**Background**

Our firm rents out humanoid robots that play soccer. Schools, university teams and event organisers hire them for a day or a season, and most users are not technicians. The robots fall often, are dragged about and go straight out to the next customer. We need a battery-powered, two-legged robot that walks up to a ball and kicks it, and that our own workshop can repair with hand tools. We expect to buy 200 a year.

**Goals**

- 23 powered axes, as our play software expects: six in each leg, four in each arm, one at the waist and two in the neck.
- The ball leaves the foot at 4 m/s or more.
- Each arm bears a load of 1 kg hung from its end, stretched out.
- Two hours of play on one charge, from a 48 V supply. A fresh battery goes in within two minutes.
- It survives falls from standing on to turf and gets up unaided.
- Cost of parts and assembly: at most 25,000 euros each.

**Constraints**

- Standing height between 1.0 and 1.3 m, to play beside children.
- Mass 30 kg, so that two people can lift it. It needs a handhold that bears 900 N.
- It plays on dry artificial turf, indoors and out, at 5 to 35 °C.
- It wears a child's sleeveless mesh jersey. A stop control must be within reach from behind with the jersey on, and must cut the power to every motor while the computers keep running.
- Our vision software is tied to one stereo camera: 124 mm wide, 29 mm high and 26 mm deep, with two M4 threads 95 mm apart in its back.

---

**What the legs must hold**

The brief allows 30 kg, but my sum of the parts comes to about 33 kg, so I size the joints for 33. Each leg is about 6 kg of that.

The knee is the hardest case. With 236 mm from hip to knee and 280 mm from knee to ankle, a knee bent by 60° stands 128 mm off the line from hip to ankle. On one leg that is 33 × 9.81 × 0.128 = 41 N m. Getting up and landing need far more, in bursts.

Hip roll holds up the rest of the body on one leg: 21 kg at 106 mm and the free leg's 6 kg at 212 mm, or 34 N m. At the ankle the foot sets the limit. With the toe 122 mm ahead, 324 N tips the foot at 40 N m. Sideways, at about 50 mm, it tips at 16 N m. Turning on one flat foot loads hip yaw with the sole's grip, about 324 N × 0.6 × 0.06 m = 12 N m.

A kick needs speed. I estimate the leg's inertia about the hip at 0.5 kg m², so 90 N m gives 180 rad/s². The reaction, 6 kg × 0.25 m × 180 = 270 N at 106 mm, puts 29 N m on the waist.

A stretched arm needs 4.1 N m for 1 kg at 421 mm, and about 3.1 N m for its own 2 kg, centred about 160 mm out, so 7.2 N m at the shoulder. The neck holds a head of about 0.6 kg and needs less than 1 N m.

**One way of building 23 drives**

Strain-wave gears would be compact, but 23 of them weigh heavily on a 25,000 euro budget, and falls load their thin toothed cups. I choose planetary gears with frameless motors. The large drive can't do its 18:1 in one stage: within its 67 mm ring the sun would be 4 mm across. So it has two stages, 4 and 4.5.

| Drive | Axes | Motor × ratio, N m | Rated / peak, N m |
|---|---|---|---|
| Large, 100 mm | hip pitch, knee | 2.65 × 18 = 48 | 45 / 90, knee 130 |
| Medium, 80 mm | waist, hip roll, hip yaw | 1.25 × 25 = 31 | 30 / 60 |
| Small, 56 mm | arms, ankles | 0.55 × 36 = 20 | 18 / 36 |
| Neck, 56 mm | neck | 0.55 × 10 = 5.5 | 5 / 7 |

The neck shares the small motor, so 14 of the 23 axes use one motor. Housings are turned from 6061 and filled from the rear, each part stopping on a shoulder. One crossed roller bearing carries each output. The small one stays at 30 × 41 × 5 mm, because the 44 mm nose leaves only 1.5 mm of wall round it. It is the bearing I trust least in a fall.

Neck pitch, shoulder roll, elbow, hip roll and knee are forks, with a second bearing behind the drive, so the output bearing doesn't take the tilting load alone.

**Where the motors sit**

With hip yaw uppermost, a 62 mm drive would stand between pelvis and hip pitch axis and raise the whole body. I put pitch first, roll 20 mm below it and yaw upright inside the thigh, which needs that length anyway.

For the ankle, the plain answer is two drives at the joint. They would swing 516 mm below the hip. In the calf they lie 331 and 394 mm below it, which halves their share of the leg's inertia. There they also work together: one small drive peaks at 36 N m, short of the 40 that tips the foot, while the pair is rated at 24 steady and 48 peak in pitch, and 15 and 30 in roll. Cranks 50 mm long and two 7075 rods reach a heel post. The long rod is bowed to pass the lower drive. The price is that pitch and roll share the cranks' travel, so full roll isn't available near the ends of pitch.

**Plates, forks and covers**

At 200 robots a year the frame is milled. Die-casting tools for so many different pieces would never pay back. The pelvis plates, hip brackets, thighs and shins are 7075-T6; the trunk's decks and sides and most of the arms are 6061. At the knee, 130 N m passes from the output into an 8 mm arm through three 5 mm pins on a 23 mm radius, 1.9 kN each, and on into the shin through two 4 mm dowels and three M5 screws.

Covers follow the budget. Where a plain two-part mould releases the shape, I mould PC-ABS, with 1° of draft or more on the deep walls: chest, back, pelvis, forearms, outer knee caps, shin guards and shoes. Shapes that wrap round drives and cables are printed in PA12: thigh and calf covers, head shells, grilles. The camera's width sets the width of the head. The hands are rubber balls, since nothing in the brief asks for grip, and the soles are 8 mm rubber.

**Battery, air and wiring**

Two side plates stand 144 mm apart, joined by three decks. The 138 mm wide pack slides in between them from behind. A pack loaded from the front would put its opening where the robot falls on its face. Two M4 screws hold it, in steel nut plates that stay on the frame, since aluminium threads would wear out in rental use.

The computers sit above the pack. Air enters at the waist and side grilles and leaves through a ducted fan in the back. If 15 m³/h gets through, 85 W warms it by 17 K.

One cable carries power and data from drive to drive, with a keyed plug at each: 6 mm thick down to the knee, 4 mm elsewhere. Loops run outside the joints. At the knee the ankle lead crosses the axis under a hollow cap, so that bending hardly changes its length. Each leg has its own 40 A fuse.

The stop button stands at the nape, its head 9 mm above the edge of the jersey's scooped neck. Each of its two contacts opens its own switch in the motors' return line.

**Putting it together**

Every drive is built aside on the bench. The pelvis takes the waist and hip pitch drives, then come the hip saddles, the finished legs, the trunk frame with its electronics, neck, shells, battery, arms and head. Each saddle's output screws go in before the next drive hides them. In service, the covers come off with M3 and 2.9 mm screws, and a limb's cable comes away plug by plug.

**Against the brief**

- 23 axes: met, 2 × 6 + 2 × 4 + 1 + 2.
- Height: met, 1.163 m where 1.0 to 1.3 is allowed.
- Mass: missed, about 33 kg against 30. The milled frame and metal drive cases are where I would look first. Between them they must lose 3 kg, mostly through deeper pockets in the frame, since the cases' 4 and 5 mm walls hold the caps' screws; whether the frame can spare that much is still to be shown. The strap's lugs must keep their 6 mm, and the strength of the lighter parts in a fall and at the drives' peak torque then has to be worked out again. The model that follows doesn't have the lighter parts, and I can't release it before they are in.
- Ball at 4 m/s: to be tested. At half speed the hip gives the foot 6.2 rad/s × 0.53 m = 3.3 m/s, and the knee adds about 1.7.
- 1 kg on each arm: met, 7.2 N m of 18 at the shoulder and less at the elbow.
- Two hours: to be tested. 48 V × 10.5 Ah = 504 Wh allows 252 W on average, computers included.
- Battery change in two minutes: to be tested. It is two screws and a handle, under the jersey's tail.
- Falls and getting up: to be tested, the small output bearings first.
- Handhold: to be tested. Each end of the strap pulls 450 N up and, as the ends draw together, about 280 N inward, so the 6 × 30 mm lug sees 450 × 60 / 900 + 280 × 60 / 180 = 123 MPa, under half of what 6061-T6 yields at.
- Jersey: to be tested, over a trunk 212 mm wide.
- Stop control: to be tested, both for cutting the power and for reach, since the carrying strap loops about 115 mm behind the button. Level, it would cross the hand's way, so its clamps hold it sloping down by 20°. Its loop then passes 27 mm below the button's head, below the power button too, and 100 mm behind the air outlet. Whether it drops back there after every lift has to be tested. No joint has a brake, so the robot folds when stopped, and someone should hold it. Each driver board therefore shorts its motor's windings when its supply is cut: its capacitors keep the lower transistors switched on, so that the joints give way slowly. How slowly, whether the capacitors last until the robot is down, and whether it still topples, has to be tested.
- Heat at 35 °C: to be tested, as are the pack's running time at 5 °C and walking on turf.
- Camera: met, on its two M4 threads. The bracket's holes are 95 mm apart, and the head's opening is 125 × 30 mm for a camera of 124 × 29.
- Cost: not costed. Planetary gears, the shared small motor and the split between moulded and printed covers serve it, but parts and assembly must be priced against the 25,000 euros before release.
- Repair with hand tools: open. The drives unbolt whole, but their bearings and gears are pressed and bonded in, which takes a press and heat to undo. I still have to ask whether your workshop would swap whole drives; if not, those fits must change.

One more weak spot is hip roll. Standing still on one leg takes 34 N m against 30 rated, so it can't be held for long. For how long must be worked out from the winding's heat, and the play software then has to keep to that. In walking each leg bears the load about half the time, which averages 24 N m for heating.

design.py (build123d, millimetres) builds the pieces and their assembly, and ends with product, the parts list, where each made piece names the folder of its shop programs. Its other words: bodies: what moves as one, the first standing still; joins: how the copies of a body hold; joints: a tree, each at 0 in the pose drawn; loops: pins that close a linkage; couples: gears, screws, belts and cables; cables: drawn only; order: each copy with the way it comes from, and how far; show: about six seconds of the product at work; yearly: how many are made in a year; spec: the ratings, loads, sizes and flows of such a product; drives: what moves each axis; tools: tool points with their payload; balances: it walks, flies, swims or balances. Part 1 of 5:

FILE: design.py
"""Soccer humanoid, 1.16 m, 23 axes: 6 in each leg, 4 in each arm, a waist and 2 in the neck.

Links are laid out with the robot standing straight: X forward, Y left, Z up, origin between the hips."""

import math
from bisect import bisect
from contextlib import contextmanager
from dataclasses import dataclass, replace
from functools import cache
from itertools import accumulate

from build123d import *


# ---------------------------------------------------------------- skeleton
HIP_Y, HIP_DROP, YAW_DROP = 106, 20, 82  # hip pitch to roll axis, roll axis to the yaw flange
KNEE_BACK, THIGH, SHIN = 14, 134, 280  # yaw flange to knee, knee to ankle pitch
ROLL_DROP, SOLE_DROP = 12, 30  # ankle pitch to roll axis, roll axis to the sole
WAIST_Z = 121  # waist flange; the trunk's sizes count from here
SHOULDER_X, SHOULDER_Y, SHOULDER_Z = -5, 106.5, 214
SADDLE = 47  # an output face to the next axis, at neck, shoulder and elbow
TWIST_DROP, UPPER_ARM, FOREARM = 54, 207, 214  # from the roll axis; elbow to the ball's centre
NECK_Z = 300  # neck pitch axis

STRIDE = {"waist": 0, "neck yaw": 0, "neck pitch": 0,
          "shoulder pitch": (4, 2), "shoulder roll": (15, 8), "arm twist": (0, 0), "elbow": (27, 25),
          "hip pitch": (-30, -30), "hip roll": (0, 3), "hip yaw": (0, 5), "knee": (46, 56), "ankle pitch": (-16, -18), "ankle roll": (0, 0)}

# ---------------------------------------------------------------- screws and fits
PITCH = {2: 0.4, 2.5: 0.45, 3: 0.5, 4: 0.7, 5: 0.8, 6: 1.0}
CLEAR = {2: 2.4, 2.5: 2.9, 3: 3.4, 4: 4.5, 5: 5.5, 6: 6.6}
SPOT = {2: 4.5, 2.5: 5.5, 3: 6.2, 4: 8, 5: 10}  # counterbores
SOCKET_HEAD = {2: 3.8, 2.5: 4.5, 3: 5.5, 4: 7, 5: 8.5}
BUTTON_HEAD = {2.5: (4.7, 1.3), 3: (5.7, 1.65), 4: (7.6, 2.2), 5: (9.5, 2.75), 6: (10.5, 3.3)}
TAPPER_PILOT = 2.3  # for thread-forming screws of 2.9
BUSH = (19, 16, 12)  # cable bush, which passes a bus plug (14.5 across) or a USB-C plug: panel hole, bore, length
LEAD_IN = 0.3
DRAFT, SHUT_OFF = 1, 3  # degrees on moulded walls, and on the edges where cavity and core shut on each other
ROOT, RIB_ROOT = 1.5, 0.8  # radii in the mouldings' inside corners
BLUNT = 0.4  # radius on printed edges that would run out to nothing
SLIP, BOND, PINNED, TIGHT, SHRUNK = 0.05, 0.05, 0.02, 0.04, 0.08  # on the diameter
RETAINED, HEXAGON_PLAY = 0.03, 0.005  # gap for retaining compound; what a broach cuts over size
DOWELS = {3: (8, 2.5), 4: (12, 5.5)}  # ISO 8734: length, and how much of it stands proud
DOWEL_SLOT = (5, 4 + 2 * PINNED)  # takes the second of two dowels, so that their pitch needn't match
WASHERS = {4: (4.3, 12, 1), 5: (5.3, 15, 1)}  # ISO 7093
SUNK_HEAD = 2.24  # ISO 10642, in diameters
P_CLIP = (10, 1.2, 8)  # width, band, cable to screw
# inside the actuators, pressed bearing rings are drawn at their nominal sizes, as are their k5 journals and N7 seats
BEARINGS = {"686": (6, 13, 5, 8.2), "696": (6, 15, 5, 8.9), "6800": (10, 19, 5, 12.9),
            "6900": (10, 22, 6, 13.8), "6802": (15, 24, 5, 17.9), "6804": (20, 32, 7, 23.8)}  # bore, outside, width, inner ring


# ---------------------------------------------------------------- actuators: z is the axis, the output face is z = 0
FRONT_Z, NOSE_Z = -0.5, -1  # front of the housing, and of the plate that its nose sits in
LIP, COLLAR = 1, 1.5  # before the rotor's bearings; of the flange, behind the output bearing
CAP_RIM, CAP_FLOOR, BOARD_ROOM, BOARD = 1.5, 1.7, 6.2, 1.6
PLATE, PIN_PROUD, AIR_GAP, FLOAT = 2.5, 2.5, 0.6, 0.3  # float: end room behind an idler bearing
PIN_ROOM = 0.2  # on the diameter, in two of the flange's three holes for the planet carrier's pins: it takes up the scatter of their pitch
WEB, INNER_RING, RING_EAR = 1, 48, (6, 30, 1.5)  # of a planet carrier; the large set's first ring gear, and its ears: width, reach, thickness
RING_RELIEF, KEYWAY_CORNER = 0.5, 0.4  # a ring gear's teeth stand back from the output bearing's turning ring
STATOR_KEY = (2, 5, 1)  # dowel, its length, its depth in the stator
FLUTE = (12, 1)  # along the medium and the large barrel: radius, depth
NOTCH, LAMP_D, ENCODER_PIN = 13, 5, 2
MAGNET = (12, 18, 2.5)  # rotor encoder ring: bore, outside, height. Its eight poles leave no field on the axis, where the output is read
SOCKET, PLUG, PLUG_HEAD = (7, 12, 5.4), (8.3, 11, 4), (4.7, 13, 6.5)  # radial, across, high
END_HEAD = (1, 8, 3.7, 1.4)  # of the plug under the calf cover: how much nearer the barrel, height, bevel, its cable from the board's back
SOCKET_PINS = (8.4, 1.6)  # its power pins: apart, hole
PIN_SOCKET, THERMISTOR = 0.6, (0.5, 30, 2.2)  # a socket's hole over its pin; the pins of the winding's thermistor: diameter, angle, apart
TRANSISTOR, GAP_PAD = 1.1, 0.8  # heights over the driver board
THIN_HEAD = (4, 0.6)  # of the board's screws


@dataclass(frozen=True)
class Stage:
    """A planetary stage with a fixed ring."""
    module: float
    sun: int  # teeth
    ring: int
    planets: int
    width: float

    ratio = property(lambda g: 1 + g.ring / g.sun)
    sun_r = property(lambda g: g.module * g.sun / 2)
    ring_r = property(lambda g: g.module * g.ring / 2)
    tip_r = property(lambda g: g.ring_r - g.module)  # of the ring's teeth
    root_r = property(lambda g: g.ring_r + 1.25 * g.module)


@dataclass(frozen=True)
class Size:
    name: str
    od: float
    length: float
    bearing: tuple  # crossed rollers: bore, outside, width
    nose_d: float
    nose: float
    mount: tuple  # bolt circle, holes, thread
    out: tuple  # bolt circle, thread, dowel
    cap: tuple  # bolt circle, screws, thread
    motor: tuple  # outside, stack, end turns, stator bore, rotor bore
    stages: tuple  # from the output back
    rotor_bearings: tuple
    idler: str  # bearing that the cap's spigot takes
    lip: float  # before the output bearing
    ring_d: float  # of the ring gear: 1.2 tooth depths of rim or more are left under its keyway and set screws
    lock: tuple  # key and set screws of the ring gear: diameter, length, depth in the ring, the screws' angles
    phases: tuple  # the winding's pins: diameter, radius, angle between them
    bridges: tuple  # the half bridge at each of these: radius, shift sideways, length, width
    flutes: tuple = (0, 0)  # count, length

    ratio = property(lambda s: round(math.prod(g.ratio for g in s.stages)))
    shoulder = property(lambda s: NOSE_Z - s.nose)
    lip_z = property(lambda s: FRONT_Z - s.lip)
    bearing_z = property(lambda s: s.lip_z - s.bearing[2])
    flange_z = property(lambda s: s.bearing_z - COLLAR)
    board_back = property(lambda s: CAP_FLOOR + BOARD_ROOM - s.length)
    board_z = property(lambda s: s.board_back + BOARD)
    stack_z = property(lambda s: s.board_z + 2 + s.motor[2])
    stack_top = property(lambda s: s.stack_z + s.motor[1])
    ring_z = property(lambda s: s.stack_top + s.motor[2] + 0.5 + PLATE)
    gear_z = property(lambda s: round(s.flange_z - sum(WEB + g.width for g in s.stages) - 0.4, 2))
    nest = property(lambda s: s.ring_z - s.gear_z)  # how far the first stage reaches into the rotor
    plate_d = property(lambda s: s.motor[0] - 2)
    rim_z = property(lambda s: s.cap[2] + 0.5 - s.length)  # outer face of the cap's rim
    end_z = property(lambda s: s.rim_z + CAP_RIM)
    hump_d = property(lambda s: s.cap[0] - SOCKET_HEAD[s.cap[2]] - 0.5)
    board_d = property(lambda s: s.motor[0] - 1)
    board_screw = property(lambda s: s.board_d / 2 - 3.5)
    shaft = property(lambda s: BEARINGS[s.rotor_bearings[0]][0])
    hexagon = property(lambda s: min(s.shaft - 1, 8))  # across the flats of the sun shaft's end
    seat_z = property(lambda s: s.gear_z - (7 if s.nest else 9))  # shoulder of the rear rotor bearing
    sleeve_z = property(lambda s: s.seat_z - BEARINGS[s.rotor_bearings[1]][2])
    web_z = property(lambda s: s.sleeve_z - 0.7)
    magnet_z = property(lambda s: s.board_z + 2.2)
    lamp_z = property(lambda s: s.board_z + 2)
    socket_r = property(lambda s: s.board_d / 2 - 2.5)
    plug_z = property(lambda s: s.board_back - 0.3 - PLUG[2] + PLUG_HEAD[2] / 2)  # middle of the plug's head
    middle = property(lambda s: (s.length + 1) / 2)  # output face to the middle of a fork


SMALL = Size("Small", 56, 60, (30, 41, 5), 44, 5, (50, 8, 2.5), (22, 3, 3), (52, 4, 2), (48, 16, 3, 33, 25),
             stages=(Stage(0.4, 18, 90, 3, 9), Stage(0.4, 18, 90, 3, 3.6)),  # 6 x 6
             rotor_bearings=("686", "696"), idler="6802", lip=1.5, ring_d=43, lock=(3, 8, 1.5, (90, 270)), phases=(1.2, 20.5, 127), bridges=(17, 1.3, 9, 4))
NECK = replace(SMALL, name="Neck", length=51, stages=(Stage(0.35, 12, 108, 3, 4.6),), ring_d=44, lock=(3, 6, 1.5, (90, 270)))  # 10
MEDIUM = Size("Medium", 80, 62, (45, 61, 8), 65, 5, (73, 6, 3), (34, 4, 4), (74.5, 6, 3), (70, 18, 2.5, 51, 40),
              stages=(Stage(0.7, 20, 80, 4, 6), Stage(0.7, 20, 80, 4, 3.1)),  # 5 x 5
              rotor_bearings=("6800", "6900"), idler="6804", lip=3, ring_d=66, lock=(4, 8, 2, (60, 120, 240, 300)), phases=(2, 29.5, 127), bridges=(24.5, 2, 14, 5.5), flutes=(18, 30))
LARGE = Size("Large", 100, 60, (60, 76, 8), 80, 6, (90, 8, 4), (46, 5, 5), (94.5, 6, 3), (90, 20, 2.5, 68, 57),
             stages=(Stage(0.8, 28, 84, 4, 6.6), Stage(0.5, 24, 84, 3, 6)),  # 4 x 4.5; at 130 N m their teeth bear about 400 MPa
             rotor_bearings=("6800", "6900"), idler="", lip=2.5, ring_d=78, lock=(4, 12, 2, (45, 135, 225, 315)), phases=(2, 39.5, 60), bridges=(34.5, 2, 14, 5.5), flutes=(24, 26))
CAP_DOWEL = (60, 4)  # of a medium actuator that is mounted by its cap: angle, depth in the housing

# ---------------------------------------------------------------- arms and neck
CHEEK, CHEEK_D, SADDLE_W, SMALL_FLOOR = 3.5, 58, 34, 4  # floor: metal under the heads of the output screws
TRIM = 0.8  # orange rings
STAY, STAY_X, STAY_SCREWS = 1.5, -40, (-11, 11)  # ties an actuator's cap to the foot of its saddle
SHOULDER_ARM = (21, 28, 9)  # fork arm: radius at the axis, half width at the bridge, thickness
SHOULDER_BRIDGE, SHOULDER_SCREWS = 14, (36, 46)  # screws: apart, from the axis
SHOULDER_DOWELS, ELBOW_DOWELS = 18, 12  # apart; they carry the torque from a drive arm into its bridge
TUBE_D, TUBE_BORE, TUBE_END, POST_DISC, POST_D, POST_WAY = 64, 57, -79, 12, 30, 24
POST_FLANGE, POST_HOLLOW, POST_KEY, POST_NOTCH = 6, 32, 3.3, (14, 20, 4)  # key: how far its dowels stand out
KEY_SLOT = (4 + 2 * PINNED, 5.5)  # in the tube's end, for the post's keys: width, depth
PLUG_WINDOW = (14, -46.5, -73)  # in the tube's inner side: width, top, bottom
SLOT_W, SLOT_L, SLOT_Z = 8, 42, -36
SIDE_SLOTS, FRONT_SLOTS = (-14.5, 0, 14.5), (-9, 9)  # from the middle; the back is like the front
SLEEVE_D, SLEEVE_TOP = 68.5, -62
ELBOW_ARM, ELBOW_ROOT, ELBOW_BRIDGE, ELBOW_SCREWS = (30, 20, 8), 46, 12, (28, 40)
ELBOW_CAP = (54, 0.8)  # over the output's screws: diameter, thickness
ELBOW_GAP = (32, 5)  # across the bridge, under the barrel: width, depth
FOREARM_SEAT, FOREARM_WALL = (49.3, 12), 3  # the spigot that it is bonded to
FOREARM_LINE = [(27, 46), (28, 60), (26, 100), (20, 164)]  # radius, distance from the elbow
BALL_D, CUFF_D, SPIGOT_D, SPIGOT_L = 57, 41, 28, 56
CUFF_BEAD = (4, 1.5)  # wide, proud
NECK_ARM, NECK_TOP, NECK_BRIDGE, NECK_SCREWS, NECK_CAP = (28, 19, 6.5), 60, 10, (22, 55), (38, 1)
SHOULDER_PLUG_TURN, ELBOW_PLUG_TURN, NECK_PLUG_TURN = 45, 90, 45  # from the foot of the saddle

# ---------------------------------------------------------------- head: sizes from the neck pitch axis
HEAD = [(28, 6, 52, 22, 2.4), (42, -26, 65, 42, 2.7), (60, -52, 69, 57, 3), (80, -67, 71, 65.5, 3.3), (105, -77, 72, 69, 3.5),
        (128, -77, 70, 68.5, 3.3), (146, -70, 62, 64.5, 2.9), (160, -60, 51, 57, 2.6), (173, -44, 35, 43, 2.3), (181, -27, 19, 26, 2.1), (184, -14, 6, 11, 2)]  # height, back, front, half width, fullness
JAW_LINE = [(-90, 20), (-90, 57), (14, 55, 12), (36, 34, 8), (80, 34), (80, 20)]
FACE = [(-57, 138, 4), (-66, 116, 24), (-50, 76, 30), (-36, 58, 12), (36, 58, 12), (50, 76, 30), (66, 116, 24), (57, 138, 4)]
HEAD_SEAM, WALL, NAPE = -36, 2.5, (72, 84)
EAR_X, EAR_Y, EAR_Z, EAR_D, EAR_TILT, EAR_RING = -4, 66.5, 96, 56, 7, (3, 1.5)
CAMERA, CAMERA_X, CAMERA_Z, CAMERA_HOLES = (26, 124, 29), 41, 116, 95  # Intel RealSense D455 and its two M4 holes
HEAD_SCREWS, BRACKET, BRACKET_W, FACE_SCREWS = (22, 18), 3, 70, [(-24, 80), (24, 80), (-12, 138), (12, 138)]
SKULL_SCREWS = [(-48, 142), (48, 142), (-50, 91), (50, 91)]
MIC_Z, MIC_D, MIC_SCREWS = 168, 46, 36
MIC_SLOT, MIC_BRIDGE = 58, 16  # the ring in the crown, and what parts it into two arcs
HEAD_HOLES, HEAD_HOLE_D = [(-8, 51, 166), (45, 58, 74)], 2.4  # at each temple and cheek

# ---------------------------------------------------------------- trunk: sizes from the waist flange
TRUNK = [(-41, -74, 76, 84, 4), (-22, -81, 83, 90, 4.5), (40, -84, 87, 95, 4.5), (120, -86, 92, 102, 4.3), (168, -87, 95, 105.5, 4.2),
         (205, -86, 85, 106, 4.2), (234, -79, 66, 104, 4.2), (252, -66, 50, 98, 4), (260, -55, 42, 80, 3.4), (264, -44, 34, 52, 3)]
JERSEY = [(-126, -82, 83, 88, 2.6), (-80, -83, 87, 99, 3), (-22, -86, 92, 107, 3.8), (40, -88, 94, 108, 4.3), (120, -89, 95, 110, 4.3), (168, -90, 97, 116, 4.2),
          (205, -89, 88, 122, 4), (234, -82.2, 69, 119, 4), (252, -68.2, 52, 104, 4), (260, -55.5, 42.5, 82, 3.4), (266, -46, 36, 52, 3)]
CLOTH = 1  # the jersey hangs without folds
TRUNK_LEAN = 2  # the shells lean in from their seam by so many degrees
HEM = [(-130, -140), (-130, -72), (-88, -74, 20), (-52, -122, 40), (52, -122, 40), (88, -74, 20), (130, -72), (130, -140)]
ARM_HOLE = [(-100, 280), (-100, 200), (-62, 186, 20), (-22, 148, 24), (22, 160, 30), (44, 212, 30), (44, 280)]
RACER_BACK = [(62, 280), (62, 200, 20), (130, 180), (130, 280)]
NECK_LINE = [(-46, 280), (-46, 262), (-14, 226, 8), (14, 226, 8), (46, 262), (46, 280)]
FRAME_Y, SIDE = 72, 6  # inner face and thickness of the side plates
FLOOR, SHELF_Z, SHELF, ROOF = 8, 92, 6, 8
LOWER_X, UPPER_X, ROOF_X = (-55, 50), (-44, 34), (-44, 32)
FLOOR_SCREWS, SHELF_SCREWS, ROOF_SCREWS = (-42, -2, 38), (-28, 18), (-34, 24)
FLOOR_DOWELS, SHELF_DOWELS, ROOF_DOWELS = (-22, 18), (-48, 42), (-22, 12)
TRAY, TRAY_Z, TRAY_SCREWS, SHELL_SCREWS, SHELL_BOSS = 3, (100, 204), (110, 180), (18, 145), 8.8
CUP_D, CUP_FLANGE, CUP_CIRCLE = 61, 74, 67.5
LUG_X, LUG_Z, STRAP_W, STRAP_T, STRAP_X, STRAP_DROP = -104, 223, 20, 3, -130, 20  # drop: degrees that the strap slopes down, to pass below the buttons
CLAMP, CLAMP_X, CLAMP_SCREWS, CLAMP_CORNER = (26, 30, 3), -91, (14, 8), 10
BATTERY, BATTERY_X, BATTERY_SCREW_Z = (150, 138, 82), -76, 50  # 13S3P of 21700 cells
BATTERY_LUG, BATTERY_PLAY = (16, 6.5), 0.3  # height and thickness of its lugs; between its runners and the side plates
BATTERY_SCREW_Y, NUT_PLATE, NUT_SCREWS = 76, (10, 38, 6), 28  # the steel plates that its screws go into: wide, high, thick; their own screws apart
GRIP, GRIP_Z, HANDLE = (84, 46, 14), 60, (14, 5, 7)  # the pack's pocket: wide, high, deep; the bar across it: high, thick, proud
CHARGE_SOCKET, CHARGE_AT = (16, 13, 6), (48, 22)  # GX16, in the pack's rear face: outside, bore, proud
VISION, MOTION, COMPUTER_HOLES, COMPUTER_Z = (100, 110, 36), (100, 102, 19), (76, 86), 151
FAN, EXHAUST_FAN = (50, 10, 40), (60, 15, 50)  # width, thickness, holes apart
DUCT, DUCT_X, VENTS, VENT = 1.6, -75, (8, 14.5, 21, 27.5), (4, 54)  # the back shell's collar round the exhaust fan, and its slots
POWER_BOARD, POWER_Y, BRIDGE_BOARD, BRIDGE_Y, BOARD_X, BOARD_EDGE, BOARD_POST = (74, 104), -18.5, (74, 34), 53.5, -5, 4, 5
POWER_T = 2  # the power board is thicker than the others, for its heavy copper
POWER_PLUGS = {"right leg": (-15, -36.5, 16), "left leg": (-15, 36.5, 16), "right arm": (12, -38, 16), "left arm": (12, 38, 16), "waist": (-28, -25, 16), "neck": (-28, 25, 16),
               "motion computer": (-18, 13.5, 10), "vision computer": (31, 35, 10), "brake": (31, -30, 16), "stop": (-32, 6, 6), "power": (-32, -6, 6), "link": (19, 24, 5)}  # sockets: x, y, height
BRIDGE_PLUGS, BATTERY_PADS, BATTERY_LEAD = {"link": (19, -11, 5), "usb": (-18, -11, 5)}, (23, 6), 4.5
IMU, IMU_Z, IMU_HOLES = (22, 38, 9.5), 186, 30
RESISTOR = (25, 38, 12, 3.5)  # SOT-227 case, on the same holes of the rear tray: high, wide, thick, flange
DOCK, DOCK_X, DOCK_SCREW_X, DOCK_HOLES = (20, 40, 12), 22, 26, 28
PANEL, PANEL_Z, PANEL_SCREWS, COLLAR_SCREWS, COLLAR_WAY = (56, 152), 62, (14, 102), 74, (-31, 25)
ARM_WAY, ARM_WAY_D = (37, 97), 16  # where the arm cables leave the chest shell; their plugs pass
CHEST_HOLE, BACK_HOLE, FLANK_HOLE, SHELL_HOLE = (15, 68, 264), (-39, 74, 264), (-48, 106, 205), (3, 14)  # round each shoulder; their diameter and depth
CLIP_Z, LEG_CABLE_X, WAIST_CABLE_X = 14, -20, 10  # cables down the side plates
COLLAR_W, COLLAR_ENDS, WAIST_WAY = 84, ((-43, 22), (64, 26)), 124  # the collar's ends: x, corner radius
STOP_AT, STOP_HEAD, STOP_DISH = (-68, 0, 234), (30, 20), 56  # at the nape, where the floor can't press it in a fall
POWER_AT, POWER_HEAD, POWER_DISH = (-62, -51, 224), (20, 15), 28
SCOOP_Z, SPEAKER_X, SPEAKER_Z = 210, 72, -14  # the jersey's neck, behind
LEG_CABLE, ARM_CABLE, ABREAST = 6, 4, 3.2  # 2 x 2.5 and 2 x 1 mm2 in FEP, each with a CAN pair; from the middle of a plug

# ---------------------------------------------------------------- pelvis and hips
HIP_FACE, HIP_PLUG_TURN, ROLL_PLUG_TURN = 60.5, 45, 60  # hip pitch flanges; their plugs look back and up
DISC_R, HIP_PLATE = 52, 6  # plates on the large actuators
PELVIS_TOP, PELVIS_SCREWS, PELVIS_DOWELS = 8, (-24, 0, 24), (-36, 36)
TIE_D, TIE_AT = 8, 38.7  # two bars that close the pelvis below
APRON = (55, 86, 36)  # pelvis cover: half depth, width at the hips' axis, corner radius
APRON_SCREWS = 56
HIP_CHEEK_D, HIP_FLOOR, HIP_RING, REAR_RING = 82, 2.4, (68, 76), 0.5
HIP_FOOT_Y, HIP_STAY_SCREWS = (-24, 51), (-19, 20, 44)  # up from the roll axis
HIP_ARM, HIP_CROWN, HIP_COLLAR, HIP_BLOCK, HIP_SCREWS, MEDIUM_FLOOR = (23, 28), 44, 8, 26, (24, 65), 3.5
HIP_DOWELS, HIP_DOWEL_PROUD = 42, 3.5
HIP_ARM_HOLES, HIP_ARM_HOLE_D = (27, 39), 2.4  # down the middle of the drive arm, from the roll axis

# ---------------------------------------------------------------- thigh: sizes from the yaw flange
KNEE_FACE, YAW_PLUG_TURN, KNEE_PLUG_TURN = 33.5, 60, 60
BLOCK_DISC, BLOCK_X, BLOCK_END, BLOCK_SCREWS, BLOCK_SCREW_Z = 8, 27, -82, (-18, 0, 18), -75
THIGH_COVER = [(-136, -46, 44, 42.5, 6), (-122, -47, 45, 43, 6), (-104, -47, 44, 43.5, 5.2), (-88, -45, 43, 42.5, 4.2), (-68, -43, 43, 42.6, 3.2), (-50, -42.6, 42.6, 42.6, 2.2), (-36, -42.4, 42.4, 42.4, 2)]
COVER_SCREWS, COVER_SEAM, COVER_BOSS = [(22, -85), (-25, -81)], -2, 7
COVER_NOTCH = (46, -121)  # over the knee's barrel: width, top
COVER_GROOVE = (-60, 0.8, 0.5)  # round the thigh, where the collar ends: height, width, depth

# ---------------------------------------------------------------- shin: sizes from the knee
KNEE_ARM, KNEE_END, KNEE_TILT, KNEE_SCREWS, KNEE_SCREW_R, KNEE_CAP = (38, 31, 8), 68, 15, (-20, 0, 20), 61, 3.5
KNEE_DOWELS, KNEE_EYE = (-10, 10), 28  # the dowels, on the driven side only
INNER_CAP, LEAD_ROOM, LEAD_GRIP = 6.6, 4.8, 12  # the hollow inner knee cap: thickness, depth inside, length of its channel for the ankle lead
KNEE_SLACK = 18  # the lead's loop reaches so far before the axis
CALF_X, CALF_Z, CALF_FACE, CALF_RING = -18, (-95, -158), 30, 62
CALF_PLUG_TURN = (135, 270)  # the lower plug looks down, behind the long rod's sweep
TRUSS, KNEE_BLOCK_X, ANKLE_GAP, ANKLE_SLOT, LUG_R = 36, -20, 21, 20, 11.5
SHIN_LINE = [(42.5, -36, 2), (0, 0, -53.5), (-12, -56.5, 4), (CALF_X, CALF_Z[0], CALF_RING / 2), (CALF_X, CALF_Z[1], CALF_RING / 2),
             (-75, -250, -62), (0, -SHIN, LUG_R), (-280, -100, 330)]  # circles that the outline wraps
# the windows' corners are as round as the cutter
SHIN_WINDOWS = [[(8, -73, 4.2), (15.5, -95, 30), (4, -123, 4.2), (44.5, -123, 4.2), (45.5, -98, 200), (44, -68, 4.2)],
                [(4, -130, 4.2), (16, -158, 28), (7, -178, 4.2), (33, -190, 4.2), (41, -160, 200), (44, -130, 4.2)],
                [(-26, -191, 4.2), (-9.5, -226, 60), (1.5, -282, 5), (31.5, -195, 4.2), (3, -183, 4.2), (-10, -190, 20)]]
# the struts are narrower where the rods lean in as the foot rolls: their width, and the circles that wrap that place
ROD_RELIEF = {28: [(-60, -266, 0), (1, -266, 0), (1, -250, 0), (-60, -250, 0)],
              21: [(-60, -256, 0), (3, -256, 0), (28, -192, 0), (28, -140, 0), (CALF_X, CALF_Z[1], -CALF_RING / 2), (-20, -198, 0), (-60, -198, 0)]}
GUARD_WIDTH, GUARD, GUARD_SCREWS = [(-38, 33), (-110, 32), (-180, 26), (-245, 21)], 2.5, (-60, -126.5)
CALF_LINE = [(-20, -60, 4), (-52, -72, 10), (-53, -174, 10), (-32, -193, 8), (-4, -191, 10), (10, -172, 10), (10, -80, 10), (-20, -78)]
CALF_W, CALF_SCREW = 76, (-42, -126.5)
CRANK_WAYS = [[(20, -55), (-20, -55), (-39, -86, 14), (-35, -108, 14), (-2, -142, 10), (20, -146)],
              [(20, -132), (-28, -138, 12), (-39, -160, 14), (-28, -182, 14), (-14, -200), (20, -200)]]  # left open in the outer and the inner wall
ANKLE_PITCH, ANKLE_ROLL = (-50, 20), (-25, 25)  # each by itself; together they go as far as both cranks stay inside their limits
CRANK, CRANK_ANGLE, ROD_Y = 50, (-2, -14), 30  # upper and lower crank, foot square
CRANK_HUB, CRANK_TIP, CRANK_T = 32, 16, 7
CRANK_CAP = (29, 0.5)  # over the hub's screws: diameter, thickness
CRANK_TAIL, CRANK_STOP, OVERRUN = (28, 25, 5), (22.5, 13), 2  # radius, half angle, thickness; the shin's lugs: inner radius, angle; degrees from a limit to its lug
EYE_STOP = (12, 3.2)  # a rim under the crank's tip, which keeps the bowed rod from turning over: bore, height
HEEL = (-45, 20)  # heel shaft from the ankle pitch axis
ROD_BOW, ROD_W, ROD_T = (27, 10), 11, 5
ROD_HOLES, ROD_HOLE_D = ((0.6, 0.78), (0.65,)), 2.4  # as shares of the way to the heel
EYE = (6, 16, 13, 12)  # spherical eye: bore, race, ball, width
EYE_WASHER = (6.1, 10, 1)  # hardened: the ball's narrow face would sink into aluminium

# ---------------------------------------------------------------- foot: sizes from the floor under the ankle
FOOT_LINE = [(-101, -45, 34), (-20, -46, 200), (70, -51, 200), (122, -47, 36), (122, 47, 36), (70, 51, 200), (-20, 46, 200), (-101, 45, 34)]
SOLE, SOLE_INSET, FOOT_PLATE, FOOT_RIM, FOOT_CROWN = 8, 0.5, 6, 38, 50
CLEVIS_X, CLEVIS_T, CLEVIS_SCREWS = 27, 8, 24
POST_FOOT, POST_W, POST_SCREWS, POST_HEEL, POST_SWEEP = (-76, -42), 28, (23, 18), 13, 16  # the heel post's foot: ends, width, screws apart, height behind, radius
FOOT_SCREWS = [(-86, 24), (-86, -24), (104, 24), (104, -24)]
ANKLE_BUSH, ANKLE_PLAY, HEEL_POST = (8, 10, 7.5, 15, 1), 0.2, 12  # bush: bore, outside, length, flange, wall
ANKLE_PIN, PIN_CHAMFER = ANKLE_BUSH[0], 0.4  # ground h6 shaft, hardened at its skin
SOLE_HOLE = 8  # for the driver, under each screw

X, Y, Z = Vector(1, 0, 0), Vector(0, 1, 0), Vector(0, 0, 1)
UP, DOWN = (Align.CENTER, Align.CENTER, Align.MIN), (Align.CENTER, Align.CENTER, Align.MAX)


# ================================================================ drawing aids
def facing(origin, z, x=None):
    """A place whose z points along z."""
    return Location(Plane(origin, x or (X if abs(Vector(z).X) < 0.9 else Y), z))


def circle_of(d, count, start=None):
    """Evenly spaced points, by default symmetric about both axes with none on x."""
    start = 180 / count if start is None else start
    return [(d / 2 * math.cos(a), d / 2 * math.sin(a)) for a in (math.radians(start + 360 * k / count) for k in range(count))]


def polar(r, degrees, along=0):
    a = math.radians(degrees)
    return r * math.cos(a) - along * math.sin(a), r * math.sin(a) + along * math.cos(a)


def radial(r, degrees, z):
    """A place on a barrel, whose z points outward."""
    return facing((*polar(r, degrees), z), (*polar(1, degrees), 0), Z)


def corners(dx, dy, x=0, y=0):
    return [(x + a * dx / 2, y + b * dy / 2) for a in (-1, 1) for b in (-1, 1)]


def broken(points):
    """A closed profile; a third number chamfers that corner."""
    out = []
    for k, p in enumerate(points):
        if len(p) == 2:
            out.append(p)
            continue
        for q in (points[k - 1], points[(k + 1) % len(points)]):
            f = p[2] / math.dist(p[:2], q[:2])
            out.append((p[0] + f * (q[0] - p[0]), p[1] + f * (q[1] - p[1])))
    return out


def outline(points, plane=Plane.XY):
    """A sketch through corner points; a third number rounds that corner."""
    stops = []
    for k, p in enumerate(points):
        here = Vector(*p[:2])
        if len(p) == 2:
            stops.append((here, None, here))
            continue
        a, b = ((Vector(*q[:2]) - here).normalized() for q in (points[k - 1], points[(k + 1) % len(points)]))
        half = math.acos(a.dot(b)) / 2
        stops.append((here + a * (p[2] / math.tan(half)), here + (a + b).normalized() * (p[2] / math.sin(half) - p[2]), here + b * (p[2] / math.tan(half))))
    edges = []
    for (start, mid, end), following in zip(stops, stops[1:] + stops[:1]):
        if mid is not None:
            edges.append(Edge.make_three_point_arc(start, mid, end))
        edges.append(Edge.make_line(end, following[0]))
    return upright(Face(Wire(edges)), plane)


def belt(wheels, plane=Plane.XY):
    """A sketch wrapped anticlockwise round circles (x, y, radius); a negative radius is a hollow."""
    runs = []
    for (x0, y0, r0), (x1, y1, r1) in zip(wheels, wheels[1:] + wheels[:1]):
        a = math.atan2(y1 - y0, x1 - x0) - math.acos((r0 - r1) / math.hypot(x1 - x0, y1 - y0))
        runs.append((a, Vector(x0 + r0 * math.cos(a), y0 + r0 * math.sin(a)), Vector(x1 + r1 * math.cos(a), y1 + r1 * math.sin(a))))
    edges = []
    for k, ((x, y, r), (a, start, end)) in enumerate(zip(wheels, runs)):
        before = runs[k - 1]
        turn = (a - before[0]) % math.tau if r > 0 else -((before[0] - a) % math.tau)
        if r:
            edges.append(Edge.make_three_point_arc(before[2], (x + r * math.cos(a - turn / 2), y + r * math.sin(a - turn / 2)), start))
        edges.append(Edge.make_line(start, end))
    return upright(Face(Wire(edges)), plane)


def upright(face, plane):
    return plane * (face if face.normal_at().Z > 0 else -face)


def lobe(radius, half, length, corner=4):
    """A fork arm: round about the axis, and square where it meets its bridge, at -y."""
    return belt([(0, 0, radius), (corner - half, corner - length, corner), (half - corner, corner - length, corner)])


def keyhole(radius, half, length, hollow, corner):
    """A disc on a straight stem toward -y."""
    y = -math.sqrt((radius + hollow) ** 2 - (half + hollow) ** 2) - 0.2
    return belt([(0, 0, radius), (-half - hollow, y, -hollow), (corner - half, corner - length, corner), (half - corner, corner - length, corner), (half + hollow, y, -hollow)])


def oblong(dx, dy, radius, x=0, y=0, plane=Plane.XY):
    return outline([(x + a * dx / 2, y + b * dy / 2, radius) for a, b in ((-1, -1), (1, -1), (1, 1), (-1, 1))], plane)


def sector(inner, outer, start, end):
    """A piece of a ring, between two angles."""
    rim, hollow = ([polar(r, a) for a in (start, (start + end) / 2, end)] for r in (outer, inner))
    return upright(Face(Wire([Edge.make_three_point_arc(*rim), Edge.make_line(rim[2], hollow[2]), Edge.make_three_point_arc(*hollow[::-1]), Edge.make_line(hollow[0], rim[0])])), Plane.XY)


def side_view(y):
    """A sketch plane with X across and Z up; a positive extrusion runs to -y."""
    return Plane.XZ.offset(-y)


def front_view(x):
    return Plane.YZ.offset(x)


def slab(x0, x1, y0, y1, z0, z1):
    return Solid.make_box(x1 - x0, y1 - y0, z1 - z0, Plane((x0, y0, z0)))


def prism(sketch, *way):
    return Solid.extrude(sketch, Vector(*way))


def peg(d, length, start, way):
    return Solid.make_cylinder(d / 2, length, Plane(start, z_dir=way))


def cone(d, length, start, way):
    """A peg that widens by the draft."""
    return Solid.make_cone(d / 2, d / 2 + drafted(length), length, Plane(start, z_dir=way))


def drafted(length, degrees=DRAFT):
    return length * math.tan(math.radians(degrees))


def flared(sketch, *way):
    return Solid.extrude_taper(sketch, Vector(*way), -DRAFT)


def highest(edges):
    return edges.group_by(Axis.Z)[-1]


def turned(profile):
    return outline(broken(profile), Plane.XZ)


def drilled(d, depth):
    """Cuts along -z at the current locations, as do the other cutters below."""
    Cylinder(d / 2, depth, align=DOWN, mode=Mode.SUBTRACT)


def blind(d, depth, point=0.18):
    add(Solid.revolve(turned([(0, 0), (d / 2, 0), (d / 2, -depth), (0, -depth - point * d)]), 360, Axis.Z), mode=Mode.SUBTRACT)


def tapped(m, depth):
    core, floor = (m - PITCH[m]) / 2, depth + 2.5 * PITCH[m]
    add(Solid.revolve(turned([(0, 0), (m / 2, 0), (m / 2, -depth), (core, -depth), (core, -floor), (0, -floor - 0.36 * core)]), 360, Axis.Z), mode=Mode.SUBTRACT)


def counterbored(m, sunk, depth):
    drilled(SPOT[m], sunk)
    drilled(CLEAR[m], depth)


def dowelled(d):
    blind(d - PINNED, DOWELS[d][0] - DOWELS[d][1] + 1.5)


def located(d, depth):
    """Slips over a dowel."""
    drilled(d + PINNED, depth)


def dowel_slot(x, y, z):
    length, width = DOWEL_SLOT
    return belt([(x + k * (length - width) / 2, y, width / 2) for k in (-1, 1)], Plane.XY.offset(z))


def countersunk(m, sunk, depth):
    r, hole = SUNK_HEAD * m / 2 + sunk, CLEAR[m] / 2
    add(Solid.revolve(turned([(0, 0), (r, 0), (hole, hole - r), (hole, -depth), (0, -depth)]), 360, Axis.Z), mode=Mode.SUBTRACT)


def seat(d, depth, lead=LEAD_IN):
    """A bore with a lead-in."""
    add(Solid.revolve(turned([(0, 0), (d / 2 + lead, 0), (d / 2, -lead), (d / 2, -depth), (0, -depth)]), 360, Axis.Z), mode=Mode.SUBTRACT)


def on(plane, points):
    """Places for holes: points on a plane or a place."""
    place = plane if isinstance(plane, Location) else Location(plane)
    return Locations(*(place * Pos(*p) for p in points))


def top(z):
    return Pos(0, 0, z)


def under(z):
    return Pos(0, 0, z) * Rot(0, 180, 0)


def out_screws(size):
    return circle_of(size.out[0], 6, 0)


def out_dowels(size):
    return circle_of(size.out[0], 3, 90)


def mount_screws(size):
    return circle_of(*size.mount[:2])


def cap_screws(size):
    return circle_of(*size.cap[:2])


def case_dowels(size, *turns):
    """The dowel in the shoulder, under the plug, for a case that is turned so."""
    return [polar(size.mount[0] / 2, 180 + turn) for turn in turns]


def cap_dowels(*turns):
    return [polar(MEDIUM.cap[0] / 2, CAP_DOWEL[0] + turn) for turn in turns]


def ring_lock(size, degrees):
    """The outer end of the ring gear's key, which is at 0, or of one of its set screws."""
    _, length, depth, _ = size.lock
    return radial(size.ring_d / 2 - depth + length, degrees, (size.ring_z + size.bearing_z) / 2)


def stator_key(size):
    """Its inner end."""
    return radial(size.motor[0] / 2 - STATOR_KEY[2], 0, size.stack_top - 3)


def phase_angles(size):
    return 0, size.phases[2], -size.phases[2]


def winding_pins(size):
    """Place and diameter, as the driver board has them: three phases and the thermistor."""
    (d, r, _), (fine, at, apart) = size.phases, THERMISTOR
    return [(polar(r, a), d) for a in phase_angles(size)] + [(polar(r, at, k * apart / 2), fine) for k in (-1, 1)]


def bridge_lands(size, k=1):
    """Outlines over the three half bridges; k = -1 as the cap has them."""
    r, shift, length, width = size.bridges
    return [Rot(0, 0, a) * oblong(width, length, width / 2 - 0.1, r, k * shift) for a in phase_angles(size)]


def output_holes(size, place, floor, thick):
    """Screw and dowel holes of a piece that lies on an output flange, whose face is place."""
    with on(place * top(thick), out_screws(size)):
        counterbored(size.out[1], thick - floor, thick)
    with on(place * under(0), out_dowels(size)):
        blind(size.out[2], PIN_PROUD + 1)


def superellipse(z, back, front, half, fullness, lean=0, count=32):
    a, fine = (front - back) / 2, []
    for k in range(801):
        c, s = math.cos(k * math.tau / 800), math.sin(k * math.tau / 800)
        r = (abs(c) ** fullness + abs(s) ** fullness) ** (-1 / fullness)
        x = back + a + a * r * c
        fine.append(Vector(x, (half - abs(x - SHOULDER_X) * math.tan(math.radians(lean))) * r * s, z))
    run = [0, *accumulate((q - p).length for p, q in zip(fine, fine[1:]))]
    spots = [(bisect(run, s := run[-1] * (k + 0.5) / count) - 1, s) for k in range(count)]
    points = [fine[i] + (fine[i + 1] - fine[i]) * ((s - run[i]) / (run[i + 1] - run[i])) for i, s in spots]
    return Wire([Edge.make_spline(points, periodic=True, parameters=list(range(count + 1)))])


def even(rows, count):
    """Rows at even steps, on curves that pass through the given ones and never overshoot them."""
    steps = [math.hypot(b[0] - a[0], max(abs(v - u) for u, v in zip(a[1:4], b[1:4]))) for a, b in zip(rows, rows[1:])]
    rates = [[(v - u) / h for u, v in zip(a, b)] for a, b, h in zip(rows, rows[1:], steps)]
    slopes = [rates[0], *([2 * p * q / (p + q) if p * q > 0 else 0 for p, q in zip(a, b)] for a, b in zip(rates, rates[1:])), rates[-1]]
    out = []
    for i in range(count):
        s, k = i * sum(steps) / (count - 1), 0
        while k < len(steps) - 1 and s > steps[k]:
            s, k = s - steps[k], k + 1
        t, h = s / steps[k], steps[k]
        out.append([(1 + 2 * t) * (1 - t) ** 2 * a + t * (1 - t) ** 2 * h * p + t * t * (3 - 2 * t) * b + t * t * (t - 1) * h * q
                    for a, b, p, q in zip(rows[k], rows[k + 1], slopes[k], slopes[k + 1])])
    return out


def inset(rows, wall):
    """The rows of the surface that lies a wall further in."""
    out = []
    for k, (z, back, front, half, fullness) in enumerate(rows):
        a, b = rows[max(k - 1, 0)], rows[min(k + 1, len(rows) - 1)]
        slopes = [(a[1] - b[1]) / (b[0] - a[0]), (b[2] - a[2]) / (b[0] - a[0]), (b[3] - a[3]) / (b[0] - a[0])]
        rise = wall * math.sin(math.atan(sum(slopes) / 3))
        moves = [wall * math.hypot(1, s) - rise * s for s in slopes]
        out.append((z + rise, back + moves[0], front - moves[1], half - moves[2], fullness))
    return out


def lofted(rows, wall=0, count=18, lean=0):
    """A smooth upright body through rows (height, back, front, half width, fullness)."""
    return Solid.make_loft([superellipse(*row, lean) for row in inset(even(rows, count), wall)])


# ================================================================ actuators
def housing_profile(s):
    r, stator = s.od / 2, (s.motor[0] + BOND) / 2
    return [(s.bearing[1] / 2 - 1.5, FRONT_Z), ((s.nose_d - SLIP) / 2, FRONT_Z, LEAD_IN), ((s.nose_d - SLIP) / 2, s.shoulder), (r, s.shoulder, 0.5), (r, s.end_z, LEAD_IN),
            (stator, s.end_z, LEAD_IN), (stator, s.stack_top), (s.plate_d / 2, s.stack_top, LEAD_IN), (s.plate_d / 2, s.ring_z), (s.ring_d / 2, s.ring_z, LEAD_IN),
            (s.ring_d / 2, s.bearing_z), (s.bearing[1] / 2, s.bearing_z, LEAD_IN), (s.bearing[1] / 2, s.lip_z), (s.bearing[1] / 2 - 1.5, s.lip_z)]


def make_housing(s):
    """A barrel filled from the rear: output bearing, ring gear, bearing plate and stator each stop on a shoulder."""
    with BuildPart() as housing:
        revolve(turned(housing_profile(s)), Axis.Z)
        with on(top(s.shoulder), mount_screws(s)):
            tapped(s.mount[2], 2 * s.mount[2] + 1)
        with on(under(s.end_z), cap_screws(s)):
            tapped(s.cap[2], 2 * s.cap[2] + 2)
        with Locations((-s.od / 2, 0, s.board_back)):
            Box(16, NOTCH, 10, align=DOWN, mode=Mode.SUBTRACT)  # for the bus plug
        with Locations(facing((s.od / 2, 0, s.lamp_z), X)):
            drilled(LAMP_D, 8)
        with Locations(*(ring_lock(s, a) * top(2) for a in s.lock[3])):
            drilled(s.lock[0], s.lock[1] + 2)
        with Locations(ring_lock(s, 0) * top(2)):
            drilled(s.lock[0] - PINNED, s.lock[1] + 2)
        with Locations(stator_key(s) * top(7)):
            drilled(STATOR_KEY[0], 7)
        with on(top(s.shoulder), case_dowels(s, 0)):
            dowelled(3)
        if s is MEDIUM:
            with on(under(s.end_z) * Rot(0, 0, 180), [(x, -y) for x, y in cap_dowels(0)]):
                blind(3 - PINNED, CAP_DOWEL[1] + 1.5)
        if s.flutes[0]:
            with on(top(s.shoulder), circle_of(s.od + 2 * (FLUTE[0] - FLUTE[1]), s.flutes[0])):
                drilled(2 * FLUTE[0], s.flutes[1])
    return housing.part


def flange_profile(s):
    r, hollow = (s.bearing[0] - RETAINED) / 2, s.out[0] / 2 - s.out[1] / 2 - 2.5
    return [(ENCODER_PIN / 2, -3), (hollow, -3), (hollow, 0, LEAD_IN), (r, 0, LEAD_IN), (r, s.bearing_z), (s.bearing[0] / 2 + COLLAR, s.bearing_z), (s.bearing[0] / 2 + COLLAR, s.flange_z, LEAD_IN), (ENCODER_PIN / 2, s.flange_z)]


def make_flange(s):
    """One of the carrier's pins is pressed in and sets its place; the other two are bedded in retaining compound, so that all three bear."""
    pressed, *bedded = out_dowels(s)
    with BuildPart() as flange:
        revolve(turned(flange_profile(s)), Axis.Z)
        with on(top(0), out_screws(s)):
            drilled(s.out[1], -s.flange_z)
        with on(top(0), [pressed]):
            drilled(s.out[2], -s.flange_z)
        with on(top(0), bedded):
            drilled(s.out[2] + PIN_ROOM, -s.flange_z)
    return flange.part


def clamp_profile(s):
    r, z = s.bearing[0] / 2, s.lip_z
    return [(r, 0), (r + 2, 0), (r + 2, z), (r, z)]


def make_clamp_ring(s):
    """Between the output bearing and whatever is bolted to the flange, which so is held both ways."""
    with BuildPart() as ring:
        revolve(turned(clamp_profile(s)), Axis.Z)
    return ring.part


def plate_profile(s):
    """From the ring gear's rear face, at z = 0. The large one is a cup that holds the first stage inside the rotor."""
    front, rear = ((BEARINGS[b][1] + RETAINED) / 2 for b in s.rotor_bearings)
    r, step, end = (s.plate_d + SHRUNK) / 2, s.seat_z - s.ring_z, s.sleeve_z - s.ring_z
    cup, floor = (INNER_RING + RETAINED) / 2, -s.nest
    inside = [(cup, floor), (cup, 0, LEAD_IN)] if s.nest else []
    outside = [(cup + 2, -PLATE), (cup + 2, floor - PLATE, LEAD_IN)] if s.nest else []
    return [(front - 1, floor), *inside, (r, 0, LEAD_IN), (r, -PLATE), *outside, (rear + 2, floor - PLATE), (rear + 2, end, LEAD_IN), (rear, end, LEAD_IN), (rear, step),
            (front, step, LEAD_IN), (front, floor - LIP), (front - 1, floor - LIP)]


def ring_ears(play):
    width, reach, thick = RING_EAR
    return [prism(Rot(0, 0, a) * oblong(16, width + play, width / 2 - 0.1, reach + play - 8), 0, 0, -thick) for a in (0, 120, 240)]


def make_bearing_plate(s):
    with BuildPart() as plate:
        revolve(turned(plate_profile(s)), Axis.Z)
        if s.nest:
            add(ring_ears(SLIP), mode=Mode.SUBTRACT)
    return plate.part

def hub_profile(s):
    """From the front of the magnet ring, at z = 0. The large one follows the bearing plate's cup, which leaves room for the board's capacitors."""
    r, bore, sleeve = (s.motor[4] - 0.03) / 2, s.hexagon / 2, BEARINGS[s.rotor_bearings[1]][1] / 2 + 2.7
    web, end, step = s.web_z - s.stack_top, s.magnet_z - s.stack_top, s.gear_z - PLATE - 0.7 - s.stack_top
    outside = [(r, step - PLATE, LEAD_IN), (sleeve + 2.3, step - PLATE), (sleeve + 2.3, web - PLATE, LEAD_IN)] if s.nest else [(r, web - PLATE, LEAD_IN)]
    inside = [(sleeve, web), (sleeve, step), (r - 2, step)] if s.nest else [(r - 2, web)]
    return [(r - 2, 1, LEAD_IN), (r + 1, 1), (r + 1, 0), (r, 0), *outside, (MAGNET[0] / 2 + 2, web - PLATE), (MAGNET[0] / 2 + 2, end + MAGNET[2]),
            ((MAGNET[0] - BOND) / 2, end + MAGNET[2]), ((MAGNET[0] - BOND) / 2, end, LEAD_IN), (bore, end), (bore, web), *inside]


def make_rotor_hub(s):
    """Slips on to the sun shaft's hexagon, with retaining compound, so that no press force goes through the bearings."""
    with BuildPart() as hub:
        revolve(turned(hub_profile(s)), Axis.Z)
        with BuildSketch():
            RegularPolygon(s.hexagon / 2 + HEXAGON_PLAY, 6, major_radius=False)
        extrude(amount=s.magnet_z - s.stack_top, mode=Mode.SUBTRACT)
    return hub.part


def spigot_profile(bearing, z):
    """An idler's journal that stands on the face z and points to -z. The inner ring slides on to it, and floats."""
    bore, _, width, land = BEARINGS[bearing]
    r = (bore - PINNED) / 2
    return [(land / 2, z), (land / 2, z - 1 + FLOAT), (r, z - 1 + FLOAT), (r, z - 1 - width + 0.5, LEAD_IN), (0, z - 1 - width + 0.5)]


def cap_profile(s):
    back = spigot_profile(s.idler, -s.length) if s.idler else [(0, -s.length)]
    pilot = s.motor[0] / 2 - (0 if s.idler else SLIP)
    return [(0, s.board_back), (pilot, s.board_back, LEAD_IN), (pilot, s.end_z), (s.od / 2, s.end_z), (s.od / 2, s.rim_z, LEAD_IN),
            (s.hump_d / 2, s.rim_z), (s.hump_d / 2, -s.length, 0.5), *back]


def make_cap(s):
    """Carries the driver board, whose transistors cool on its three lands, and the idler of a fork."""
    with BuildPart() as cap:
        revolve(turned(cap_profile(s)), Axis.Z)
        with BuildSketch(Plane.XY.offset(s.board_back)) as room:
            Circle(s.hump_d / 2 - 1.3)
            with Locations((0, s.board_screw + 4), (0, -s.board_screw - 4)):
                SlotCenterToCenter(8, 5, rotation=90, mode=Mode.SUBTRACT)
            fillet(room.vertices().filter_by(lambda v: abs(v.Y) > s.board_screw + 1), 1.6)
        extrude(amount=-BOARD_ROOM, mode=Mode.SUBTRACT)
        add([prism(top(s.board_back - BOARD_ROOM) * land, 0, 0, BOARD_ROOM - TRANSISTOR - GAP_PAD) for land in bridge_lands(s, -1)])
        with Locations((-s.od / 2, 0, s.board_back)):
            Box(24, NOTCH, s.board_back - s.rim_z + 0.2, align=DOWN, mode=Mode.SUBTRACT)  # for the bus plug
        with on(top(s.board_back), [(0, s.board_screw), (0, -s.board_screw)]):
            tapped(2, 4.5)
        with on(top(s.end_z), cap_screws(s)):
            drilled(s.cap[2] + 0.2, CAP_RIM)
        if s is MEDIUM:
            with on(top(s.end_z), cap_dowels(0)):
                located(3, CAP_RIM)
    return cap.part


def make_gap_pads(s):
    with BuildPart() as pads:
        add([prism(land, 0, 0, GAP_PAD) for land in bridge_lands(s)])
    return pads.part


def make_driver_board(s):
    """Its top side, with the power stage, looks into the cap; the encoders and the capacitor bank are underneath."""
    with BuildPart() as board:
        Cylinder(s.board_d / 2, BOARD, align=UP)
        with on(top(BOARD), [(0, s.board_screw), (0, -s.board_screw)]):
            drilled(2.2, BOARD)
        with on(top(BOARD), [(SOCKET[0] / 2 - s.socket_r, k * SOCKET_PINS[0] / 2) for k in (-1, 1)]):
            drilled(SOCKET_PINS[1], BOARD)
        for at, d in winding_pins(s):  # the spring sockets in these holes are not drawn
            with on(top(BOARD), [at]):
                drilled(d + PIN_SOCKET, BOARD)
    return board.part


def make_roller_ring(s, outer):
    bore, od, width = s.bearing
    p, h, c = (bore + od) / 4, width / 4, width / 2
    track = [(p + 0.25, 0), (od / 2, 0, LEAD_IN), (od / 2, width, LEAD_IN), (p + 0.25, width), (p + 0.25, c + h), (p + 0.25 + h, c), (p + 0.25, c - h)]
    rollers = [(bore / 2, 0, LEAD_IN), (p - 0.25, 0), (p - 0.25, c - h), (p, c - h), (p + h, c), (p, c + h), (p - 0.25, c + h), (p - 0.25, width), (bore / 2, width, LEAD_IN)]
    with BuildPart() as ring:
        revolve(turned(track if outer else rollers), Axis.Z)
    return ring.part


def make_ball_ring(number, outer):
    bore, od, width, land = BEARINGS[number]
    with BuildPart() as ring:
        if outer:
            revolve(turned([(land / 2 + 0.1, LEAD_IN), (od / 2 - 1.2, LEAD_IN), (od / 2 - 1.2, 0), (od / 2, 0), (od / 2, width), (od / 2 - 1.2, width),
                            (od / 2 - 1.2, width - LEAD_IN), (land / 2 + 0.1, width - LEAD_IN)]), Axis.Z)
        else:
            revolve(turned([(bore / 2, 0), (land / 2, 0), (land / 2, width), (bore / 2, width)]), Axis.Z)
    return ring.part


def make_ring_gear(s):
    """Its keyway slides over a dowel into the warmed housing, which brings its holes under the set screws that lock it on the output bearing's outer ring."""
    (d, length, depth, angles), teeth, (bore, od, _) = s.lock, s.stages[0], s.bearing
    with BuildPart() as ring:
        revolve(turned([(teeth.ring_r, s.bearing_z), ((s.ring_d + SHRUNK) / 2, s.bearing_z, LEAD_IN), ((s.ring_d + SHRUNK) / 2, s.ring_z), (teeth.ring_r, s.ring_z)]), Axis.Z)
        if teeth.tip_r < (bore + od) / 4:  # they reach over the bearing's seal
            with Locations(top(s.bearing_z)):
                drilled(2 * (teeth.root_r + LEAD_IN), RING_RELIEF)
        with Locations(*(ring_lock(s, a) for a in angles)):
            drilled(d + 0.2, length)
        keyway = oblong(2 * (depth + 0.1), d + 2 * PINNED, KEYWAY_CORNER, s.ring_d / 2, 0, Plane.XY.offset(s.bearing_z))
        extrude(keyway, (s.ring_z - s.bearing_z - d) / 2 - 0.5, mode=Mode.SUBTRACT)
    return ring.part


def make_inner_ring_gear(s):
    """Of the first stage; its ears lie in the bearing plate."""
    with BuildPart() as ring:
        Cylinder(INNER_RING / 2, s.nest, align=DOWN)
        add(ring_ears(0))
        drilled(2 * s.stages[-1].ring_r, s.nest)
    return ring.part


def planet_rows(s):
    """Each stage, with the front of its planets."""
    return [(g, s.flange_z - WEB - sum(WEB + before.width for before in s.stages[:n])) for n, g in enumerate(s.stages)]


def make_carrier(s):
    """The output pins pass through the flange and stand proud as dowels."""
    with BuildPart() as carrier:
        for g, z in planet_rows(s):
            with Locations(top(z)):
                Cylinder(g.ring_r - 2, WEB, align=UP)
                if g is not s.stages[-1]:
                    Cylinder(g.sun_r, g.width, align=DOWN)
            with on(top(z), circle_of(g.ring_r + g.sun_r, g.planets, 90)):
                Cylinder((g.ring_r - g.sun_r) / 2 - 0.2, g.width, align=DOWN)
        drilled(2 * ENCODER_PIN, -s.gear_z)
        with on(top(0), out_dowels(s)):
            Cylinder((s.out[2] + PINNED) / 2, -s.flange_z, align=DOWN)
            Cylinder((s.out[2] - SLIP) / 2, PIN_PROUD, align=UP)
    return carrier.part


def make_sun(s):
    (g, front), bore, r, end = planet_rows(s)[-1], ENCODER_PIN / 2 + 0.3, s.shaft / 2, s.magnet_z + 2.7
    with BuildPart() as sun:
        revolve(turned([(bore, front - 0.3), (g.sun_r, front - 0.3), (g.sun_r, s.gear_z + 0.2), (r + 0.9, s.gear_z + 0.2), (r + 0.9, s.gear_z - LIP), (r, s.gear_z - LIP),
                        (r, s.web_z), (bore, s.web_z)]), Axis.Z)
        with BuildSketch(Plane.XY.offset(s.web_z)):
            RegularPolygon((s.hexagon - RETAINED) / 2, 6, major_radius=False)
            Circle(bore, mode=Mode.SUBTRACT)
        extrude(amount=end - s.web_z)
    return sun.part


def make_stator_stack(s):
    od, stack, _, bore, _ = s.motor
    with BuildPart() as stator:
        with BuildSketch():
            Circle(od / 2)
            Circle(bore / 2, mode=Mode.SUBTRACT)
            with PolarLocations(bore / 2, 18):
                Rectangle(2.4, 1.2, mode=Mode.SUBTRACT)
        extrude(amount=stack)
        d, _, depth = STATOR_KEY
        add(slab(od / 2 - depth - 0.1, od, -d / 2 - PINNED, d / 2 + PINNED, stack - 5, stack), mode=Mode.SUBTRACT)  # its keyway brings the pins under their sockets
    return stator.part


def make_windings(s):
    """The potted end turns, with the pins that the driver board plugs on to as the cap is closed."""
    od, stack, turns, bore, _ = s.motor
    with BuildPart() as windings:
        for z, way in ((0, -turns), (stack, turns)):
            revolve(turned([(bore / 2 + 1.3, z), (od / 2 - 2, z), (od / 2 - 2, z + way, 0.8), (bore / 2 + 1.3, z + way, 0.8)]), Axis.Z)
        for (x, y), d in winding_pins(s):
            with Locations((x, -y, 0)):
                Cylinder(d / 2, s.stack_z - s.board_back + 1.5, align=DOWN)
    return windings.part


def make_magnet_ring(s):
    _, stack, _, gap_d, bore = s.motor
    with BuildPart() as rotor:
        with BuildSketch():
            Circle(gap_d / 2 - AIR_GAP)
            Circle(bore / 2, mode=Mode.SUBTRACT)
        extrude(amount=stack)
    return rotor.part


def make_encoder_ring():
    with BuildPart() as ring:
        Cylinder(MAGNET[1] / 2, MAGNET[2], align=UP)
        Cylinder(MAGNET[0] / 2, MAGNET[2], align=UP, mode=Mode.SUBTRACT)
    return ring.part


def make_encoder_pin(length):
    with BuildPart() as pin:
        Cylinder(2, 2, align=UP)
        Cylinder((ENCODER_PIN - BOND) / 2, length, align=UP)
    return pin.part


def make_light_pipe():
    with BuildPart() as pipe:  # without its crush ribs
        Cylinder((LAMP_D + SHRUNK) / 2, 3.5, align=DOWN)
    return pipe.part


def make_cable_bush():
    hole, bore, length = BUSH
    with BuildPart() as bush:
        revolve(turned([(bore / 2, 1.2, LEAD_IN), (hole / 2 + 1.5, 1.2, 0.5), (hole / 2 + 1.5, 0), ((hole + SHRUNK) / 2, 0), ((hole + SHRUNK) / 2, -length, LEAD_IN), (bore / 2, -length)]), Axis.Z)
    return bush.part


def make_bus_socket():
    """The mouth is at x = 0 and looks toward +x; it stands on z = 0."""
    with BuildPart() as socket:
        Box(*SOCKET, align=(Align.MAX, Align.CENTER, Align.MIN))
        extrude(plug_tongue(), -5, mode=Mode.SUBTRACT)
    return socket.part


def plug_tongue():
    return outline(broken([(-5, 0.8), (5, 0.8), (5, 3.8, 1.2), (-5, 3.8)]), Plane.YZ)  # one corner is the key


def make_bus_plug():
    """Its head stands clear of the barrel for the fingers. The cables in and out are spliced in it, so the contacts carry one motor's current."""
    with BuildPart() as plug:
        with Locations((0, 0, 0.3)):
            Box(*PLUG, align=(Align.MIN, Align.CENTER, Align.MIN))
        with Locations((PLUG[0], 0, 0.3 + PLUG[2])):
            Box(*PLUG_HEAD, align=(Align.MIN, Align.CENTER, Align.MAX))
        extrude(plug_tongue(), -4.8)
    return plug.part


def make_end_plug():
    """Its head lies against the barrel, inside the calf cover, and its cable leaves sideways."""
    near, high, bevel, _ = END_HEAD
    x, z = PLUG[0] - near, 0.3 + PLUG[2]
    with BuildPart() as plug:
        with Locations((0, 0, 0.3)):
            Box(*PLUG, align=(Align.MIN, Align.CENTER, Align.MIN))
        extrude(turned([(x, z - high), (x + PLUG_HEAD[0], z - high), (x + PLUG_HEAD[0], z, bevel), (x, z)]), PLUG_HEAD[1] / 2, both=True)
        extrude(plug_tongue(), -4.8)
    return plug.part


# ================================================================ screws, pins and clips
def make_socket_screw(m, length):
    with BuildPart() as screw:
        revolve(turned([(0, m), (SOCKET_HEAD[m] / 2, m, m / 10), (SOCKET_HEAD[m] / 2, 0), (m / 2, 0), (m / 2, -length, m / 8), (0, -length)]), Axis.Z)
        with BuildSketch(Plane.XY.offset(m)):
            RegularPolygon(0.4 * m, 6, major_radius=False)
        extrude(amount=-0.55 * m, mode=Mode.SUBTRACT)
    return screw.part


def make_button_screw(m, length):
    d, h = BUTTON_HEAD[m]
    with BuildPart() as screw:
        revolve(turned([(0, h), (0.22 * d, h), (0.45 * d, 0.4 * h), (d / 2, 0.15 * h), (d / 2, 0), (m / 2, 0), (m / 2, -length, m / 8), (0, -length)]), Axis.Z)
        with BuildSketch(Plane.XY.offset(h)):
            RegularPolygon(0.31 * m, 6, major_radius=False)
        extrude(amount=-0.6 * h, mode=Mode.SUBTRACT)
    return screw.part


def make_set_screw(m, length):
    with BuildPart() as screw:
        revolve(turned([(0, 0), (m / 2, 0), (m / 2, -length, 0.12 * m), (0, -length)]), Axis.Z)
        with BuildSketch():
            RegularPolygon(m / 4, 6, major_radius=False)
        extrude(amount=-0.6 * m, mode=Mode.SUBTRACT)
    return screw.part


def make_sunk_screw(m, length):
    r = SUNK_HEAD * m / 2
    with BuildPart() as screw:
        revolve(turned([(0, 0), (r, 0), (m / 2, m / 2 - r), (m / 2, -length, m / 8), (0, -length)]), Axis.Z)
        with BuildSketch():
            RegularPolygon(0.31 * m, 6, major_radius=False)
        extrude(amount=-0.4 * m, mode=Mode.SUBTRACT)
    return screw.part


def make_thin_screw(m, length):
    d, h = THIN_HEAD
    with BuildPart() as screw:
        revolve(turned([(0, h), (d / 2, h, 0.2), (d / 2, 0), (m / 2, 0), (m / 2, -length, m / 8), (0, -length)]), Axis.Z)
        with BuildSketch(Plane.XY.offset(h)):
            RegularPolygon(0.32 * m, 6, major_radius=False)
        extrude(amount=-1.5 * h, mode=Mode.SUBTRACT)
    return screw.part


def make_dowel(d, length):
    r = (d + 0.01) / 2  # m6
    with BuildPart() as dowel:
        revolve(turned([(0, 0), (r, 0, d / 10), (r, length, d / 10), (0, length)]), Axis.Z)
    return dowel.part
